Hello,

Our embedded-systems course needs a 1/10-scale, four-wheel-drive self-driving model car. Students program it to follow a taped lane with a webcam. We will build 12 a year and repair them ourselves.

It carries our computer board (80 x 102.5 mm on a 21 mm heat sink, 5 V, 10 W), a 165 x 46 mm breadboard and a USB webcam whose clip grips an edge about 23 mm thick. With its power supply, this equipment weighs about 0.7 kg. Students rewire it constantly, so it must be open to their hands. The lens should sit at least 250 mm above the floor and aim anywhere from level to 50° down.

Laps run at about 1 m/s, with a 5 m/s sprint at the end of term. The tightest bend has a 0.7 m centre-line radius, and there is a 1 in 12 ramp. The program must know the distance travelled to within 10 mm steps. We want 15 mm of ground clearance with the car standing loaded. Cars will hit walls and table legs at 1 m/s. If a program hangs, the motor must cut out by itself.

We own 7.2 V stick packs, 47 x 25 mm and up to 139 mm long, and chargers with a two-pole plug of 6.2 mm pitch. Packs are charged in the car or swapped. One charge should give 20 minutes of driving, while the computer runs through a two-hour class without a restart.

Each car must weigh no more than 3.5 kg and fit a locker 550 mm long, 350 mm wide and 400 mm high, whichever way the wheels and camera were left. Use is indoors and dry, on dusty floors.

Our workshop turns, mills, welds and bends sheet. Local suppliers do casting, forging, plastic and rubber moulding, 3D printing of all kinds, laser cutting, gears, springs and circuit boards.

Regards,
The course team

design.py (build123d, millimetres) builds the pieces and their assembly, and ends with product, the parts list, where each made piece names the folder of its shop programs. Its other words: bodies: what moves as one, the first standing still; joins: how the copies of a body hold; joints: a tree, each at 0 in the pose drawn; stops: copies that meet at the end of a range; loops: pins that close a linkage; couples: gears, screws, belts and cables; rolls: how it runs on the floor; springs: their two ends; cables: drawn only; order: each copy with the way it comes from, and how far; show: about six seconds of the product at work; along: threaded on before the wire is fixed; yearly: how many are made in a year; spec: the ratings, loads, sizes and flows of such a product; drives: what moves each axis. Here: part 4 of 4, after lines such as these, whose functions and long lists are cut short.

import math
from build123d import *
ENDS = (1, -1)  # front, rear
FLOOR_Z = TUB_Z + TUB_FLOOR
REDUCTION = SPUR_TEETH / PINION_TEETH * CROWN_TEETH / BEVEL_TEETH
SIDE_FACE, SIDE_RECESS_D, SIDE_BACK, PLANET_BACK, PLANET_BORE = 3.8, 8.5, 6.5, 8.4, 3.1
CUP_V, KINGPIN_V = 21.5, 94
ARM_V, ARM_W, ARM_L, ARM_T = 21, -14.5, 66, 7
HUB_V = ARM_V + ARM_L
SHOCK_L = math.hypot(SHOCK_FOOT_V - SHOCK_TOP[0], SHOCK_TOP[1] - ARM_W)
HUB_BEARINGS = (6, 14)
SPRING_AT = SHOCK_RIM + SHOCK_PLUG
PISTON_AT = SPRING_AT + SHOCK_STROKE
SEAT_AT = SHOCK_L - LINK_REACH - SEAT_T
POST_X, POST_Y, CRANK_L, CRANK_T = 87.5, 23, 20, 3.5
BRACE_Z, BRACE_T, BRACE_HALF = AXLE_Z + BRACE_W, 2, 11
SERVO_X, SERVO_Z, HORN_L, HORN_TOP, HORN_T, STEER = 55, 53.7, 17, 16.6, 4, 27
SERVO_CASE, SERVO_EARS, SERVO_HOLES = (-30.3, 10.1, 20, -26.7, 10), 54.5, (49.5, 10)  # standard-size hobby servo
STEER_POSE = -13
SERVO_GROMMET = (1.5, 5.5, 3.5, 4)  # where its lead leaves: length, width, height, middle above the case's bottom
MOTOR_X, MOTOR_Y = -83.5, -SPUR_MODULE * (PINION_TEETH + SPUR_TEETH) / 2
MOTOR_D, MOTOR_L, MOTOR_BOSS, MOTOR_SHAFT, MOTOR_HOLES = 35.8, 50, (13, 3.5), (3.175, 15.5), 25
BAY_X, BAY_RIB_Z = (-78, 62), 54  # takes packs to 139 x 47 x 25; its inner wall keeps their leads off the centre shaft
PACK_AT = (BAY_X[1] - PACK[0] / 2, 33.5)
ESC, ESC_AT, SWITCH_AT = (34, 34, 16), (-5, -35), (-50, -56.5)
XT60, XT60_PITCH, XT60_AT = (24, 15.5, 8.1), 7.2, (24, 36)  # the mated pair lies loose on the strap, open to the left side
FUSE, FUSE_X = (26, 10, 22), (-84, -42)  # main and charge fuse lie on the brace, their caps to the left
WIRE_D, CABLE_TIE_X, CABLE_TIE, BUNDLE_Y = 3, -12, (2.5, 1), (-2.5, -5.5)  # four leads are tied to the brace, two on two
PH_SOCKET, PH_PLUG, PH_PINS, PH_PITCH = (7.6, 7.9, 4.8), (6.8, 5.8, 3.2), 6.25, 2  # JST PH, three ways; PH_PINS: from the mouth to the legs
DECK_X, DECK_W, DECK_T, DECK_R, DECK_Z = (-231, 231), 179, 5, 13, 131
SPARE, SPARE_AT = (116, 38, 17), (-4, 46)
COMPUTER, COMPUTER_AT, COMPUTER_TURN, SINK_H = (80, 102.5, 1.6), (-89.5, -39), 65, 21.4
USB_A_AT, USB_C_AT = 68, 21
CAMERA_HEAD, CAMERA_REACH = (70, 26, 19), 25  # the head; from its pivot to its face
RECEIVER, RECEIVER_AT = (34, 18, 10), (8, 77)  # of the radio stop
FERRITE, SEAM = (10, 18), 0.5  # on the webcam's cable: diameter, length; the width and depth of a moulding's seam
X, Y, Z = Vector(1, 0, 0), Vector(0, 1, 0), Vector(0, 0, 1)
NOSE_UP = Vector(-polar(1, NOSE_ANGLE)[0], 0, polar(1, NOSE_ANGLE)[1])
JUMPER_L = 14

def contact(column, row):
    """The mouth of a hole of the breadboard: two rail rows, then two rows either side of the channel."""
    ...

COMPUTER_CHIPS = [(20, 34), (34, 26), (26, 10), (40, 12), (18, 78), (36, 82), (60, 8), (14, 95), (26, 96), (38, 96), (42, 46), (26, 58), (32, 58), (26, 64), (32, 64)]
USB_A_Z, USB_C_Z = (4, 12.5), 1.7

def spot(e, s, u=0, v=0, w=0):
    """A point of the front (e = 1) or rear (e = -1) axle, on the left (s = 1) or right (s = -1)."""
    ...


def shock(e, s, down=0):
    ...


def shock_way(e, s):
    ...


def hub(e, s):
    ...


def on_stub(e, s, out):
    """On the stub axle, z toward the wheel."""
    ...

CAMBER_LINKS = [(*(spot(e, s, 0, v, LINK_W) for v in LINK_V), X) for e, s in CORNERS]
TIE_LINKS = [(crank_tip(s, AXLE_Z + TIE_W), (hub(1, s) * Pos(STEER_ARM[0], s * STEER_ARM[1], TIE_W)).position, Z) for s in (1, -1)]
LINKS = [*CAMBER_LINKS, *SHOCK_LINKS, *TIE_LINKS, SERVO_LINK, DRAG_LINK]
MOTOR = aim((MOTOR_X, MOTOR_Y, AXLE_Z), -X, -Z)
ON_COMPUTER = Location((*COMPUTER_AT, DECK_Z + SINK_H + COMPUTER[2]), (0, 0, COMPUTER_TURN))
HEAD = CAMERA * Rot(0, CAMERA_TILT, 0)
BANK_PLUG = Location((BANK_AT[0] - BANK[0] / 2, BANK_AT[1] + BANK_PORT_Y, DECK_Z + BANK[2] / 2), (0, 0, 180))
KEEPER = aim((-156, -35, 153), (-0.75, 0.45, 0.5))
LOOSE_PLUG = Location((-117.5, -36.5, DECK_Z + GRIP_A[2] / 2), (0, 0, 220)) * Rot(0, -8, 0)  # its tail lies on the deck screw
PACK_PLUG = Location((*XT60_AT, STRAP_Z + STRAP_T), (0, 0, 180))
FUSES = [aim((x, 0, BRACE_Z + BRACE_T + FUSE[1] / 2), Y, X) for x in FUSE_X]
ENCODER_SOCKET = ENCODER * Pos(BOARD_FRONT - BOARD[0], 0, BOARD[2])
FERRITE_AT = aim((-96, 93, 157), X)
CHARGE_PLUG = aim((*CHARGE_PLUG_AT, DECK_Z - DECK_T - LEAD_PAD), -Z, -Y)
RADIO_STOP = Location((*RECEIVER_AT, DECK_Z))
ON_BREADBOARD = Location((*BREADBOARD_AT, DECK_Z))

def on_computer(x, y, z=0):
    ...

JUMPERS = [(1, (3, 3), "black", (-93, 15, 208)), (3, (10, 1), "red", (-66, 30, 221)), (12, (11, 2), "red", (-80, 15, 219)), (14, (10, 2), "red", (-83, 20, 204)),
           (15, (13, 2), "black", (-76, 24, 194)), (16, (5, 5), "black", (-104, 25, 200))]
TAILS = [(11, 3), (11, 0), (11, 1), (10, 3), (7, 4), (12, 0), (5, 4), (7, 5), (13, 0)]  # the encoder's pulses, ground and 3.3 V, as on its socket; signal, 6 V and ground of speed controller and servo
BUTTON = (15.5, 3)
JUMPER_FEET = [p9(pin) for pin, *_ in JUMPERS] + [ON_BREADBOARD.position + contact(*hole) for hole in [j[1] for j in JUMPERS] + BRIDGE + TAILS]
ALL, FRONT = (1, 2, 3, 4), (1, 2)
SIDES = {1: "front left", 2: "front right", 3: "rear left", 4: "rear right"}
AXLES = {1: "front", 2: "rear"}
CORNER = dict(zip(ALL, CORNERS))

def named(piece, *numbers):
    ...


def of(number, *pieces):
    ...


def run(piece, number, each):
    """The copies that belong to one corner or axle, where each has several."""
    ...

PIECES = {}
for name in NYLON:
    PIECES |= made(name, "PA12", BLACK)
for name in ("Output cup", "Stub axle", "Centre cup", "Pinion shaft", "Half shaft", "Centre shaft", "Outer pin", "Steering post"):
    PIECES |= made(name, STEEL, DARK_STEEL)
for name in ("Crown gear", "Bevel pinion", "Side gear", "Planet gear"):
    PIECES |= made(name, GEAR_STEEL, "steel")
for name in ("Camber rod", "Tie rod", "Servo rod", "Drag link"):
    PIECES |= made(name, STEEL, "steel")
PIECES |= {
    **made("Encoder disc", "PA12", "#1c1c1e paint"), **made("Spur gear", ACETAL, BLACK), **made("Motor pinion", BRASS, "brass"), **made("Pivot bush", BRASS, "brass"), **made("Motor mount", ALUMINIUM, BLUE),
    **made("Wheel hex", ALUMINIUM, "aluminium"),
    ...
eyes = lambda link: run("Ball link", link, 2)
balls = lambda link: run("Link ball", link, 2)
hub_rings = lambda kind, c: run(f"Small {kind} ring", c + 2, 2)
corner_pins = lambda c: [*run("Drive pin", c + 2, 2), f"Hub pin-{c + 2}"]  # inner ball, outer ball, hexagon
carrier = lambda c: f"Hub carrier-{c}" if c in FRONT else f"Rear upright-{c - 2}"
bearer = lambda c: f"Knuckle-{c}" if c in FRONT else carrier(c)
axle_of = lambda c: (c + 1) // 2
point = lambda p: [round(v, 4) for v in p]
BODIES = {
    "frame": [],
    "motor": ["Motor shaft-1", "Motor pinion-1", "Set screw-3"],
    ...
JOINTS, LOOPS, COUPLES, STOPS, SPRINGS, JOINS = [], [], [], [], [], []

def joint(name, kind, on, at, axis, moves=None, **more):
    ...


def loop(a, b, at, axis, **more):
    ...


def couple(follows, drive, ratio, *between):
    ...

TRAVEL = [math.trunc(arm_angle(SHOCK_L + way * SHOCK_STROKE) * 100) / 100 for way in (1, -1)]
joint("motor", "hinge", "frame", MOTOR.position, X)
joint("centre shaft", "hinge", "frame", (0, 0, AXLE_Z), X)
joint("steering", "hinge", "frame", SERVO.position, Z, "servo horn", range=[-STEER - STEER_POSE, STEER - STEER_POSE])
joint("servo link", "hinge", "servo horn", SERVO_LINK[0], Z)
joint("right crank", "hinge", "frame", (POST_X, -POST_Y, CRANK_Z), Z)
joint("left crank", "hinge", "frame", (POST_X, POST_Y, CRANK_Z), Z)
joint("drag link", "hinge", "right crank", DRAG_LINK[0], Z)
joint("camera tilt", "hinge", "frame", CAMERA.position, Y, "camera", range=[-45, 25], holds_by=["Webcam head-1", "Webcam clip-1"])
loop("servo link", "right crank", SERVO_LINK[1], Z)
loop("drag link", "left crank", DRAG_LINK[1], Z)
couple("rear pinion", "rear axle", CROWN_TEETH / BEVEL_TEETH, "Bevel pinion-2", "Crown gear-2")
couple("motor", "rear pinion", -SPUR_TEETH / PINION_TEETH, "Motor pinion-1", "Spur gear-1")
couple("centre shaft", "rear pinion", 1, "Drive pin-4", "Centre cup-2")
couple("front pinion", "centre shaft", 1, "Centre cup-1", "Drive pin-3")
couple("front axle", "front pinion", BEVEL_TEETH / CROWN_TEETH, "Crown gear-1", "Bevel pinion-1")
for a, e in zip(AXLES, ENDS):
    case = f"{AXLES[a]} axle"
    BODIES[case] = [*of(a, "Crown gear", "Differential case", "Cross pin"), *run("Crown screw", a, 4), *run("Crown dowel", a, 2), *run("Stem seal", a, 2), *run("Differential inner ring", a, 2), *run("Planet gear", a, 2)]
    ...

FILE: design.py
for c, (e, s) in CORNER.items():
    side, case, (inner_pin, outer_pin, hex_pin) = SIDES[c], f"{AXLES[axle_of(c)]} axle", corner_pins(c)
    arm, stay, link, damper, plunger, output, shaft, wheel = (f"{side} {part}" for part in ("arm", "carrier", "camber link", "shock", "shock rod", "output", "half shaft", "wheel"))
    seat = f"{side} knuckle" if c in FRONT else stay
    BODIES[arm] = [*of(c, "Lower arm", "Outer pin"), *run("Pin clip", c, 2), balls(c + 4)[1], f"Shock screw-{2 * c}"]
    BODIES[stay] = [carrier(c), balls(c)[1], f"Outer link screw-{c}"]
    BODIES[link] = [f"Camber rod-{c}", *eyes(c)]
    BODIES[damper] = [*of(c, "Shock body", "Shock cap", "Cap seal", "Shock guide", "Shock spring"), *run("Rod seal", c, 2), eyes(c + 4)[0]]
    BODIES[plunger] = [*of(c, "Shock rod", "Shock piston", "Spring seat"), eyes(c + 4)[1]]
    BODIES[output] = of(c, "Output cup", "Side gear", "Side gear washer", "Side gear screw")
    BODIES[shaft] = [f"Half shaft-{c}", inner_pin, outer_pin]
    BODIES[wheel] = [*of(c, "Stub axle", "Wheel hex", "Rim", "Tyre", "Tyre foam", "Wheel nut"), hex_pin, *hub_rings("inner", c)]
    joint(arm, "hinge", "frame", spot(e, s, 0, ARM_V, ARM_W), X * s, range=TRAVEL, lifted=True)
    joint(stay, "hinge", arm, spot(e, s, 0, HUB_V, ARM_W), X)
    joint(link, "hinge", "frame", CAMBER_LINKS[c - 1][0], X)
    joint(damper, "hinge", "frame", shock(e, s).position, X)
    joint(plunger, "slide", damper, shock(e, s, PISTON_AT).position, shock_way(e, s))
    loop(link, stay, CAMBER_LINKS[c - 1][1], X)
    loop(plunger, arm, shock(e, s, SHOCK_L).position, X)
    if c in FRONT:
        tie = f"{side} tie rod"
        BODIES[seat] = [bearer(c), *run("Pivot bush", c, 2), *run("Kingpin screw", c, 2), balls(c + 8)[1], f"Steering screw-{c}"]
        BODIES[tie] = [f"Tie rod-{c}", *eyes(c + 8)]
        inner, outer, _ = TIE_LINKS[c - 1]
        joint(seat, "hinge", stay, hub(e, s).position, Z)
        joint(tie, "ball", "left crank" if s > 0 else "right crank", inner, (outer - inner).normalized())
        loop(tie, seat, outer, Z, type="ball")
    BODIES[seat] += hub_rings("outer", c)
    stub_way = (on_stub(e, s, s).position - hub(e, s).position).normalized()
    joint(output, "hinge", "frame", spot(e, s, 0, SIDE_BACK), Y)
    joint(shaft, "ball", output, spot(e, s, 0, CUP_V), Y)
    joint(wheel, "hinge", seat, on_stub(e, s, HUB_BEARINGS[0]).position, stub_way)
    loop(wheel, shaft, hub(e, s).position, Z, type="slot", along=point(stub_way))
    couple(output, case, 1, f"Side gear-{c}", f"Planet gear-{2 * axle_of(c)}")
    couple(wheel, output, 1, f"Stub axle-{c}", outer_pin)
    STOPS += [{"joint": arm, "at": TRAVEL[0], "between": of(c, "Shock piston", "Shock body")}, {"joint": arm, "at": TRAVEL[1], "between": of(c, "Shock piston", "Shock cap")}]
    SPRINGS.append({"copy": f"Shock spring-{c}", "from": [damper, point(shock(e, s, SPRING_AT).position)], "to": [plunger, point(shock(e, s, SEAT_AT).position)]})
    JOINS += [[inner_pin, f"Half shaft-{c}", "press"], [outer_pin, f"Half shaft-{c}", "press"], [*of(c, "Shock guide", "Shock body"), "press"], [*of(c, "Tyre", "Rim"), "glue"]]
    JOINS += [[name, bearer(c), "press"] for name in hub_rings("outer", c)]

JOINS += [[f"{name}-1", "Tub-1", "glue"] for name in ("Speed controller", "Power switch", "Battery pad")]
JOINS += [[f"{name}-1", "Upper brace-1", "glue"] for name in ("Fuse holder", "Charge fuse")] + [["Battery socket-1", "Battery strap-1", "rests"], ["Cable tie-1", "Upper brace-1", "tie"]]
JOINS += [[f"{name}-1", "Deck-1", "glue"] for name in ("Power bank", "Spare bank", "Breadboard", "Computer sink", "Carton", "Glue bead", "Tail tag", "Masking tape", "Yellow tape", "Radio stop", "Lead pad")]
JOINS += [["Charge plug-1", "Lead pad-1", "glue"], ["Yellow tape-2", "Spare bank-1", "glue"], ["Terminal strip-1", "Breadboard-1", "glue"], ["Blue sweet-1", "Masking tape-1", "glue"], ["Green sweet-1", "Masking tape-1", "glue"],
          ["Motor sink-1", "Motor-1", "clamp"], ["Webcam clip-1", "Carton-1", "clamp"], ["Opto switch-1", "Encoder board-1", "solder"], ["Encoder socket-1", "Encoder board-1", "solder"]]
COMPUTER_PARTS = [*of(1, "Computer module", "USB A sockets", "USB C socket", "Ethernet socket"), *named("Computer header", 1, 2), *run("Computer chip", 1, len(COMPUTER_CHIPS))]
JOINS += [[name, "Computer board-1", "solder"] for name in COMPUTER_PARTS] + [[name, "Tub-1", "clamp"] for name in named("Body clip", 1, 2)]
JOINS += [["Computer sink-1", "Computer board-1", "glue"], ["Wireless adapter-1", "USB A sockets-1", "press"], ["Push button-1", "Breadboard-1", "press"]]
JOINS += [[name, "Computer header-2" if k < len(JUMPERS) else "Breadboard-1", "press"] for k, name in enumerate(run("Jumper plug", 1, len(JUMPER_FEET)))]


def put(names, way=None, travel=30, **more):
    step = {"put": [names] if isinstance(names, str) else list(names), **more}
    return step if way is None else {**step, "from": point(way), "travel": travel}


def group(name, *steps):
    return {"group": name, "steps": list(steps)}


def bearing(kind, n):
    return of(n, f"{kind} inner ring", f"{kind} outer ring")


def link_steps(link, rod_name):
    a, b, _ = LINKS[link - 1]
    way = (b - a).normalized()
    return group(rod_name, put(rod_name), *(put([eye, ball], way * k, 12) for eye, ball, k in zip(eyes(link), balls(link), (-1, 1))))


def output_steps(c, out):
    return [put(bearing("Differential", c), out), put(f"Stem seal-{c}", out), put(f"Output cup-{c}", out), *(put(name, -out) for name in of(c, "Side gear", "Side gear washer", "Side gear screw"))]


def gearbox_steps(a, e):
    out, crown_side = X * e, Y * e
    crown_c, case_c = (1, 2) if e > 0 else (4, 3)
    upper, lower = run("Planet gear", a, 2)
    return [
        group(f"spider {a}", put(f"Cross pin-{a}"), put(upper, Z), put(lower, -Z)),
        group(f"crown {a}", put(f"Crown gear-{a}"), put(run("Crown dowel", a, 2), -crown_side), *output_steps(crown_c, crown_side)),
        group(f"differential {a}", put(f"Differential case-{a}"), *output_steps(case_c, -crown_side), put(f"@spider {a}", crown_side), put(f"@crown {a}", crown_side), put(run("Crown screw", a, 4), crown_side)),
        group(f"pinion {a}", put(f"Pinion shaft-{a}"), put(f"Bevel pinion-{a}", out), put(f"Drive pin-{a}", Z)),
    ], [
        put(f"Gearbox housing-{a}"), put(run("Gearbox dowel", a, 2), out), put(bearing("Small", 2 * a - 1), out, 40), put(bearing("Small", 2 * a), -out), put(f"@pinion {a}", out, 60), put(f"@differential {a}", out, 40),
        put(f"Gearbox cover-{a}", out), put(run("Gearbox screw", a, 2), out), put(f"Hub pin-{a}", Z), put("Encoder disc-1" if e > 0 else "Spur gear-1", -out), put(f"Centre cup-{a}", -out), put(f"Set screw-{a}", crown_side),
        put(f"Shock tower-{a}", Z), put(run("Tower screw", a, 2), -out),
    ]

def corner_steps(c, e, s):
    out, side, down = X * e, Y * s, shock_way(e, s)
    stub = on_stub(e, s, 1).position - hub(e, s).position
    inner_pin, outer_pin, hex_pin = corner_pins(c)
    (top_eye, foot_eye), (top_ball, foot_ball) = eyes(c + 4), balls(c + 4)
    hub_steps = [put(bearer(c)), put(bearing("Small", 2 * c + 3), -stub), put(bearing("Small", 2 * c + 4), stub), put(f"Stub axle-{c}", -stub, 50), put(hex_pin, Z), put(f"Wheel hex-{c}", stub)]
    kingpins = [put(f"{piece}-{2 * c - k}", way) for k, way in ((1, Z), (0, -Z)) for piece in ("Pivot bush", "Kingpin screw")]
    return [
        group(f"half shaft {c}", put(f"Half shaft-{c}"), put([inner_pin, outer_pin], Z)),
        group(f"hub {c}", *hub_steps),
        link_steps(c, f"Camber rod-{c}"),
        group(f"piston {c}", put(f"Shock rod-{c}"), put(f"Shock piston-{c}", -down)),
        group(f"cap {c}", put(f"Shock cap-{c}"), put(f"Cap seal-{c}", down)),
        group(f"shock {c}", put(f"Shock body-{c}"), *(put(name, -down, 40) for name in [*run("Rod seal", c, 2)[::-1], f"Shock guide-{c}"]), put(f"@piston {c}", -down, 60),
              put(f"@cap {c}", -down), put([top_eye, top_ball], -down), put(f"Shock spring-{c}", down, 60), put(f"Spring seat-{c}", down), put([foot_eye, foot_ball], down)),
    ], [
        put(f"Lower arm-{c}", side), put(f"Inner pin-{c}", out, 50), put(f"@half shaft {c}", side),
        *([put(carrier(c), side, 40), put(f"@hub {c}", stub, 40), *kingpins] if c in FRONT else [put(f"@hub {c}", side, 40)]), put(f"Outer pin-{c}", out, 40), put(run("Pin clip", c, 2), -Z, 10),
        put(f"@Camber rod-{c}", Z, 50), put(f"Inner link screw-{c}", -out), put(f"Outer link screw-{c}", X * s), put(f"@shock {c}", out), put(run("Shock screw", c, 2), out),
    ]


ORDER = []
for a, e in zip(AXLES, ENDS):
    parts = [gearbox_steps(a, e), *(corner_steps(c, *CORNER[c]) for c in ALL if axle_of(c) == a)]
    ORDER += [step for aside, _ in parts for step in aside] + [group(f"{AXLES[a]} end", *(step for _, steps in parts for step in steps))]
plug_way = on_computer(1, 0) - on_computer(0, 0)
ORDER += [
    group("centre shaft", put("Centre shaft-1"), put(named("Drive pin", 3, 4), Z)),
    group("motor", put(["Motor-1", "Motor shaft-1"]), put("Motor pinion-1", -X), put("Set screw-3", -Y), put("Motor mount-1", -X), put(named("Motor screw", 1, 2), -X), put("Motor sink-1", X, 40)),
    group("saver", put("Saver arm-1"), put("Saver crank-1", -Z), put("Saver spring-1", -Z), put("Saver washer-1", -Z), put("Saver clip-1", -X, 15)),
    link_steps(9, "Tie rod-1"), link_steps(10, "Tie rod-2"), link_steps(11, "Servo rod-1"), link_steps(12, "Drag link-1"),
    group("steering", put("@Drag link-1"), put(named("Crank bolt", 1, 2), Z), put("Idler crank-1", -Z), put("@saver", -Z), put("@Tie rod-1", -Z), put("@Tie rod-2", -Z), put(named("Crank nut", 1, 2), -Z)),
    group("encoder", put("Encoder board-1"), put(["Opto switch-1", "Encoder socket-1"], -Z), put("Encoder plug-1", -X, 10)),
    group("brace", put("Upper brace-1"), put(named("Board screw", 1, 2), Z), put("Encoder bracket-1", -Z), put("@encoder", -Z), put(named("Board nut", 1, 2), -Z)),
    group("nose", put("Nose plate-1"), put(named("Tab screw", 1, 2), NOSE_UP), put(named("Nose tab", 1, 2), -NOSE_UP), put(named("Tab nut", 1, 2), -NOSE_UP)),
    *(group(f"bumper {a}", put(f"Bumper board-{a}"), put(f"Bumper foam-{a}", X * e), put(f"Bumper face-{a}", X * e)) for a, e in zip(AXLES, ENDS)),
    *(group(f"wheel {c}", put(f"Tyre-{c}"), put(f"Tyre foam-{c}", Y * s, 50), put(f"Rim-{c}", Y * s, 50)) for c, (e, s) in CORNER.items()),
    put("Tub-1"), put(["Power switch-1", "Battery pad-1"], Z), put("@rear end", Z, 60), put(run("Tub screw", 2, 4), -Z), put("@centre shaft", path=[[20, 0, 0], [0, 0, 30]]), put("@front end", X, 90), put(run("Tub screw", 1, 4), -Z),
    put("@motor", path=[[0, -4, 0], [0, 0, 50]]), put(named("Foot screw", 1, 2), -Z), put("Spur cover-1", Z, 50), put(named("Cover screw", 2, 3), Z),
    put(named("Steering post", 1, 2), Z), put(named("Foot screw", 3, 4), -Z),
    put("@steering", Z, 50), put(named("Steering screw", 1, 2), Z),
    group("servo", put(["Servo case-1", "Servo horn-1"]), put("@Servo rod-1", Z), put("Horn bolt-1", Z), put("Horn nut-1", -Z)),
    put("@servo", Z, 50), put(named("Servo screw", *ALL), Z), put("Steering screw-3", Z),
    put("Speed controller-1", Z, 40), put("Drive battery-1", Z, 50), put("Battery strap-1", Z), put(named("Body clip", 1, 2), Y, 12),
    put("@brace", Z), put([*named("Brace screw", *ALL), *named("Post screw", 1, 2)], Z), put("Gear cover-1", path=[[0, -25, 0], [0, 0, 50]]), put("Cover screw-1", Z),
    put(["Fuse holder-1", "Charge fuse-1", "Battery socket-1"], Z), put("Cable tie-1", None, in_place="tied"), put("Battery plug-1", X, 12),
    put("@nose", X), put(named("Bumper screw", 1, 2), X), put("Rear bumper-1", -X), put(named("Bumper screw", 3, 4), -X),
    put(["Front body mount-1", "Rear body mount-1"], Z), put(named("Mount screw", 1, 2), -X), put(named("Mount screw", 3, 4), X),
    *(step for c, (e, s) in CORNER.items() for way in [on_stub(e, s, 1).position - hub(e, s).position] for step in (put(f"@wheel {c}", way, 45), put(f"Wheel nut-{c}", way))),
    put("Deck-1", Z), put(named("Deck screw", *ALL), Z),
    put("@bumper 1", X), put(named("Stay screw", 1, 2), X), put("@bumper 2", -X), put(named("Rear stay screw", 1, 2), -X),
    put("Tail tag-1", -X), put("Yellow tape-1", Z),
    put(["Power bank-1", "Spare bank-1", "Radio stop-1", "Breadboard-1", "Carton-1"], Z), put("Glue bead-1", None, in_place="poured"), put(["Terminal strip-1", "Push button-1", "Loose plug-1"], Z),
    put(["Computer board-1", "Computer sink-1", *COMPUTER_PARTS], Z),
    put(of(1, "Wireless adapter", "Webcam plug", "Supply plug"), plug_way, 12), put("Bank plug-1", -X, 11), *(put(name, Z) for name in run("Jumper plug", 1, len(JUMPER_FEET))),
    put(of(1, "Webcam clip", "Webcam head", "Webcam face", "Webcam lens"), Z, 40),
    put(["Blue sweet-1", "Green sweet-1", "Yellow tape-2"], Z), put("Masking tape-1", Z), put(["Cable keeper-1", "Cable ferrite-1"], Z), put("Lead pad-1", -Z), put("Charge plug-1", -Z),
]


def cable(d, finish, points, start=None, end=None, last="frame"):
    """Through the points in turn; start and end are the ways in which it leaves and arrives. An Axis is a point with its way."""
    given = {k: p.direction for k, p in enumerate(points) if isinstance(p, Axis)}
    points = [p.position if k in given else Vector(p) for k, p in enumerate(points)]
    ways = [given.get(k, (points[k + 1] - p).normalized() + (p - points[k - 1]).normalized()) if 0 < k < len(points) - 1 else None for k, p in enumerate(points)]
    ways[0], ways[-1] = Vector(start or points[1] - points[0]), Vector(end or points[-1] - points[-2])
    bodies = ["frame"] * (len(points) - 1) + [last]
    return {"d": d, "finish": f"{finish} plastic", "through": [[body, point(p), point(way.normalized())] for body, p, way in zip(bodies, points, ways)]}


at = lambda place, *p: (place * Pos(*p)).position
RED, INK, GREY = "#d8342a", "#151515", "#74767b"

# Drive rail, 7.2 V from the NiMH pack, 10 A running, 28 A when the tyres slip and 50 A for a moment at a start: pack - XT60 plug - 20 A fuse - speed controller (60 A) - motor, in 14 AWG.
#   The fuse opens if the car is left pushing against a wall. The controller's slide switch turns it off; the XT60 plug isolates the pack.
#   The unfused leads stay on the pack's side of the bay's wall; all four cross the car on top of the brace, tied to it.
# Charge rail, 5 A at most: from behind the main fuse - 7.5 A fuse - short lead with its 15 A plug under the deck's edge.
# Servo rail, 6 V 2 A from the controller's regulator: over its signal lead to the radio stop, the breadboard and the servo.
# Logic rail, 5 V 3 A from the white bank: braided USB cable to the computer; webcam and wireless adapter on its USB-A sockets.
# Sensor rail, 3.3 V 20 mA from P9.3: breadboard - keyed plug - encoder board (1 pulses, 2 ground, 3 supply). All grounds meet on the breadboard (P9.1).
# Signals: throttle P9.14 - radio stop - speed controller; steering P9.16 - servo; encoder - P9.12; push button - P9.15 and ground.
# If the program hangs, the computer's watchdog ends the pulses; the radio stop cuts them without the computer. The controller then goes to neutral and brakes.
# The spare bank lies ready with its own lead.
pole = lambda x, k: at(PACK_PLUG, x, XT60_PITCH / 2 * k, XT60[2] / 2)
fuse_end = lambda n, way: at(FUSES[n], way * FUSE[0] / 2, 0, FUSE[2] / 4)
supply = lambda k: (3, -22 + 2.5 * k, FLOOR_Z + ESC[2])
on_brace = lambda x, k, layer: Vector(x, BUNDLE_Y[k < 0], BRACE_Z + BRACE_T + WIRE_D * (layer + 0.5))


def u_turn(end, radius):
    """Round the rear of the main fuse, from the left."""
    return [Axis(end + Y * 2 * radius, -X), Axis(end + Vector(-radius, radius), -Y), Axis(end, X)]


def to_the_tie(k, layer):
    """Red (k = 1) comes from a fuse, black from the XT60; layer 0 feeds the controller, layer 1 is the charging lead."""
    tied = [Axis(on_brace(x, k, layer), X) for x in (CABLE_TIE_X - 1.5, CABLE_TIE_X + 1.5)]
    if k < 0:
        return [pole(XT60[0], k), (-22, 39, 60 + 4 * layer), (-60, 35, 72 + 3.5 * layer), *u_turn(on_brace(fuse_end(0, -1).X, k, layer), 19.5), *tied], -X
    beside = [] if layer else [Axis(on_brace(fuse_end(1, -1).X, k, layer), X)]
    return [fuse_end(layer, 1), *beside, *tied], X


CABLES = [
    cable(WIRE_D, RED, [pole(XT60[0], 1), (-30, 31, 66), (-65, 29.5, 78), *u_turn(fuse_end(0, -1), 12)], -X, X),
    cable(WIRE_D, RED, [fuse_end(0, 1), fuse_end(1, -1)], X, X),
]
for colour, k in ((RED, 1), (INK, -1)):
    pack_end = Vector(BAY_X[1], PACK_AT[1] + 18.5 - 1.5 * k, FLOOR_Z + 17)
    (feed, leaving), (charge, _) = to_the_tie(k, 0), to_the_tie(k, 1)
    CABLES += [
        cable(WIRE_D, colour, [pack_end, Axis(pack_end + Vector(13, 0, 13), Z), Axis(pack_end + Z * 26, -X), (43, 44 - 3 * k, 64), pole(0, k)], X, -X),
        cable(WIRE_D, colour, [*feed, (0.6 * k, -8 + 1.5 * k, 76.3), (5 + 1.7 * k, -20 + 0.3 * k, 73), (4.5 + 0.8 * k, -25.5 + 1.8 * k, 59), supply(k)], leaving, -Z),
        cable(WIRE_D, colour, [(-14 + 3 * k, -22, FLOOR_Z + ESC[2]), (-16 + 2 * k, -24 + 6 * k, 56), (-22, MOTOR_Y + 11.8 * k, 52), at(MOTOR, 0, -11.8 * k, -MOTOR_L - 6)], Z, -X),
        cable(1.2, colour, [(SWITCH_AT[0] + 10, SWITCH_AT[1] + k, FLOOR_Z + 5), (-31, -53 + k, 33), (ESC_AT[0] - ESC[0] / 2, -46 + k, FLOOR_Z + 6)], X, X),
        cable(WIRE_D, colour, [*charge, (9 + 1.2 * k, -10 + 1.3 * k, 80.5), (19 + 1.8 * k, -36, 85), (18 + 2.2 * k, -58, 106),
                               at(CHARGE_PLUG, 0, -3.1 * k, 4)], leaving, -Y),
    ]
tips = [foot + Z * JUMPER_L for foot in JUMPER_FEET]
for k, (_, _, colour, top) in enumerate(JUMPERS):
    CABLES.append(cable(1.4, RED if colour == "red" else INK, [tips[k], top, tips[len(JUMPERS) + k]], Z, -Z))
bridge, tails = tips[2 * len(JUMPERS):-len(TAILS)], tips[-len(TAILS):]
CABLES.append(cable(1.4, INK, [bridge[0], sum(bridge, Vector()) / 2 + Z * 10, bridge[1]], Z, -Z))
for hole, side in (((13, 3), -1), ((18, 0), 1)):  # wire links that lie flat, to the push button
    start, leg = ON_BREADBOARD.position + contact(*hole), ON_BREADBOARD.position + contact(*BUTTON) + Vector(3 * side, 0, 0.6)
    CABLES.append(cable(0.8, "#d8d8d0", [start, (start + leg) / 2 + Z, leg]))

tails += [at(RADIO_STOP, 3 + 1.2 * k, 4, RECEIVER[2]) for k in (-1, 0, 1)]  # the controller's lead goes on from here

# Three-core leads: their colours, their way, where and how they end, and the step from core to core there
LEADS = [
    (("#2f4a9a", "#6a4a86", GREY), [(-15, 23, 183), (10, 73, 172), (23, 97, 131), (26, 78, 100), (34, 18, 71), (42, 3, 66)], at(ENCODER_SOCKET, -2, 0, PH_SOCKET[2] / 2), X, Y * PH_PITCH),
    (("#e8e8e4", "#6a4a86", GREY), [(-22, 27, 183), (3, 75, 173)], at(RADIO_STOP, -4, 0, RECEIVER[2]), -Z, X * 1.2),
    (("#e8e8e4", "#d8a8a4", "#5a4038"), [(-22, 29, 172), (-5, 75, 168), (7, 97, 131), (9, 78, 117), (42, 0, 119), (61, -66, 117), (52, -83, 101), (23, -83, 69), (28, -70, 58), (55, -56, 52), (72, -42, 44), (77.5, -32, 35.5), (74, -23.7, 31.4)],
     Vector(SERVO_X + SERVO_CASE[1] + SERVO_GROMMET[0], -POST_Y, SERVO_Z + SERVO_CASE[3] + SERVO_GROMMET[3]), -X, Y * 1.2),
    (("#e8e8e4", "#6a4a86", GREY), [(11.5, 89, 147), (16, 97, 131), (12, 75, 102), (0, 16, 94), (-5, -11, 87), (-6, -21, 68)], Vector(-5, -21, FLOOR_Z + ESC[2]), -Z, X * 1.2),
]
for n, (colours, way, end, arrival, step) in enumerate(LEADS):
    for k, colour in enumerate(colours):
        CABLES.append(cable(1.1, colour, [tails[3 * n + k], *(Vector(p) + Vector(1.1, 0.5, 0) * (k - 1) for p in way), end + step * (k - 1)], Z, arrival))
CABLES += [
    cable(3.6, GREY, [at(BANK_PLUG, 23, 0, 0), (-127, -57, 143), at(KEEPER, 0, 0, -6), at(KEEPER, 0, 0, 7), (-177, -23, 171), (-180, -15, 166), (-149, -5, 169), (-128, 9, 176), (-124, 22, 200), (-114, 33, 208), (-98, 54, 189),
                      (-75, 80, 168), (-62, 78, 158), at(ON_COMPUTER, COMPUTER[0] + 22, USB_C_AT, USB_C_Z)], -X, -plug_way),
    cable(3.6, GREY, [at(LOOSE_PLUG, 23, 0, 0), (-149, -55, 146), (-162, -45, 163), (-169, -32, 180), (-186, -47, 192), (-203, -57, 177), (-203, -43, 147), (-179, -22, 135), (-150, -12, 134), (-108, -29, 143), (-88, 8, 145),
                      (-76, 38, 141), (SPARE_AT[0] - SPARE[0] / 2, SPARE_AT[1], DECK_Z + SPARE[2] / 2)], at(LOOSE_PLUG, 1, 0, 0) - LOOSE_PLUG.position, X),
    cable(3.2, INK, [at(ON_COMPUTER, COMPUTER[0] + 23, USB_A_AT, USB_A_Z[0]), *(Axis(at(FERRITE_AT, 0, 0, z), X) for z in (0, FERRITE[1])), (-52, 91, 159), (0, 62, 188), (47, 42, 234), (66, 52, 295), (86, 53, 315), (110, 53, 317),
                     at(HEAD, CAMERA_REACH - CAMERA_HEAD[2], 22, 0)], plug_way, at(HEAD, 1, 0, 0) - HEAD.position, "camera"),
]

product = {
    "name": "Self-driving RC car",
    "yearly": 12,
    "pieces": PIECES,
    "bodies": BODIES,
    "joins": JOINS,
    "joints": JOINTS,
    "loops": LOOPS,
    "couples": COUPLES,
    "stops": STOPS,
    "springs": SPRINGS,
    "drives": [
        {"joint": "rear axle", "by": ["Motor-1", "Motor shaft-1"], "rated": 0.4, "peak": 1.9, "speed": round(20000 / REDUCTION * 6)},
        {"joint": "steering", "by": ["Servo case-1", "Servo horn-1"], "rated": 0.13, "peak": 0.4, "speed": 315},
    ],
    "rolls": {"along": [1, 0, 0], "wheels": [[f"{SIDES[c]} wheel", f"Tyre-{c}"] for c in (3, 4)], "driven_by": "rear right wheel"},
    "cables": CABLES,
    "order": ORDER,
    "show": [
        {"move": {"steering": -STEER_POSE}, "seconds": 0.5},
        {"move": {"camera tilt": -20}, "seconds": 0.7},
        {"move": {"rear axle": 360}, "seconds": 2, "steady": True},
        {"move": {"steering": STEER - STEER_POSE}, "seconds": 0.7},
        {"move": {"steering": -STEER - STEER_POSE}, "seconds": 1},
        {"move": {"steering": 0, "camera tilt": 0}, "seconds": 0.8},
    ],
    "spec": {"grams": 2900, "volts": 7.2},
}
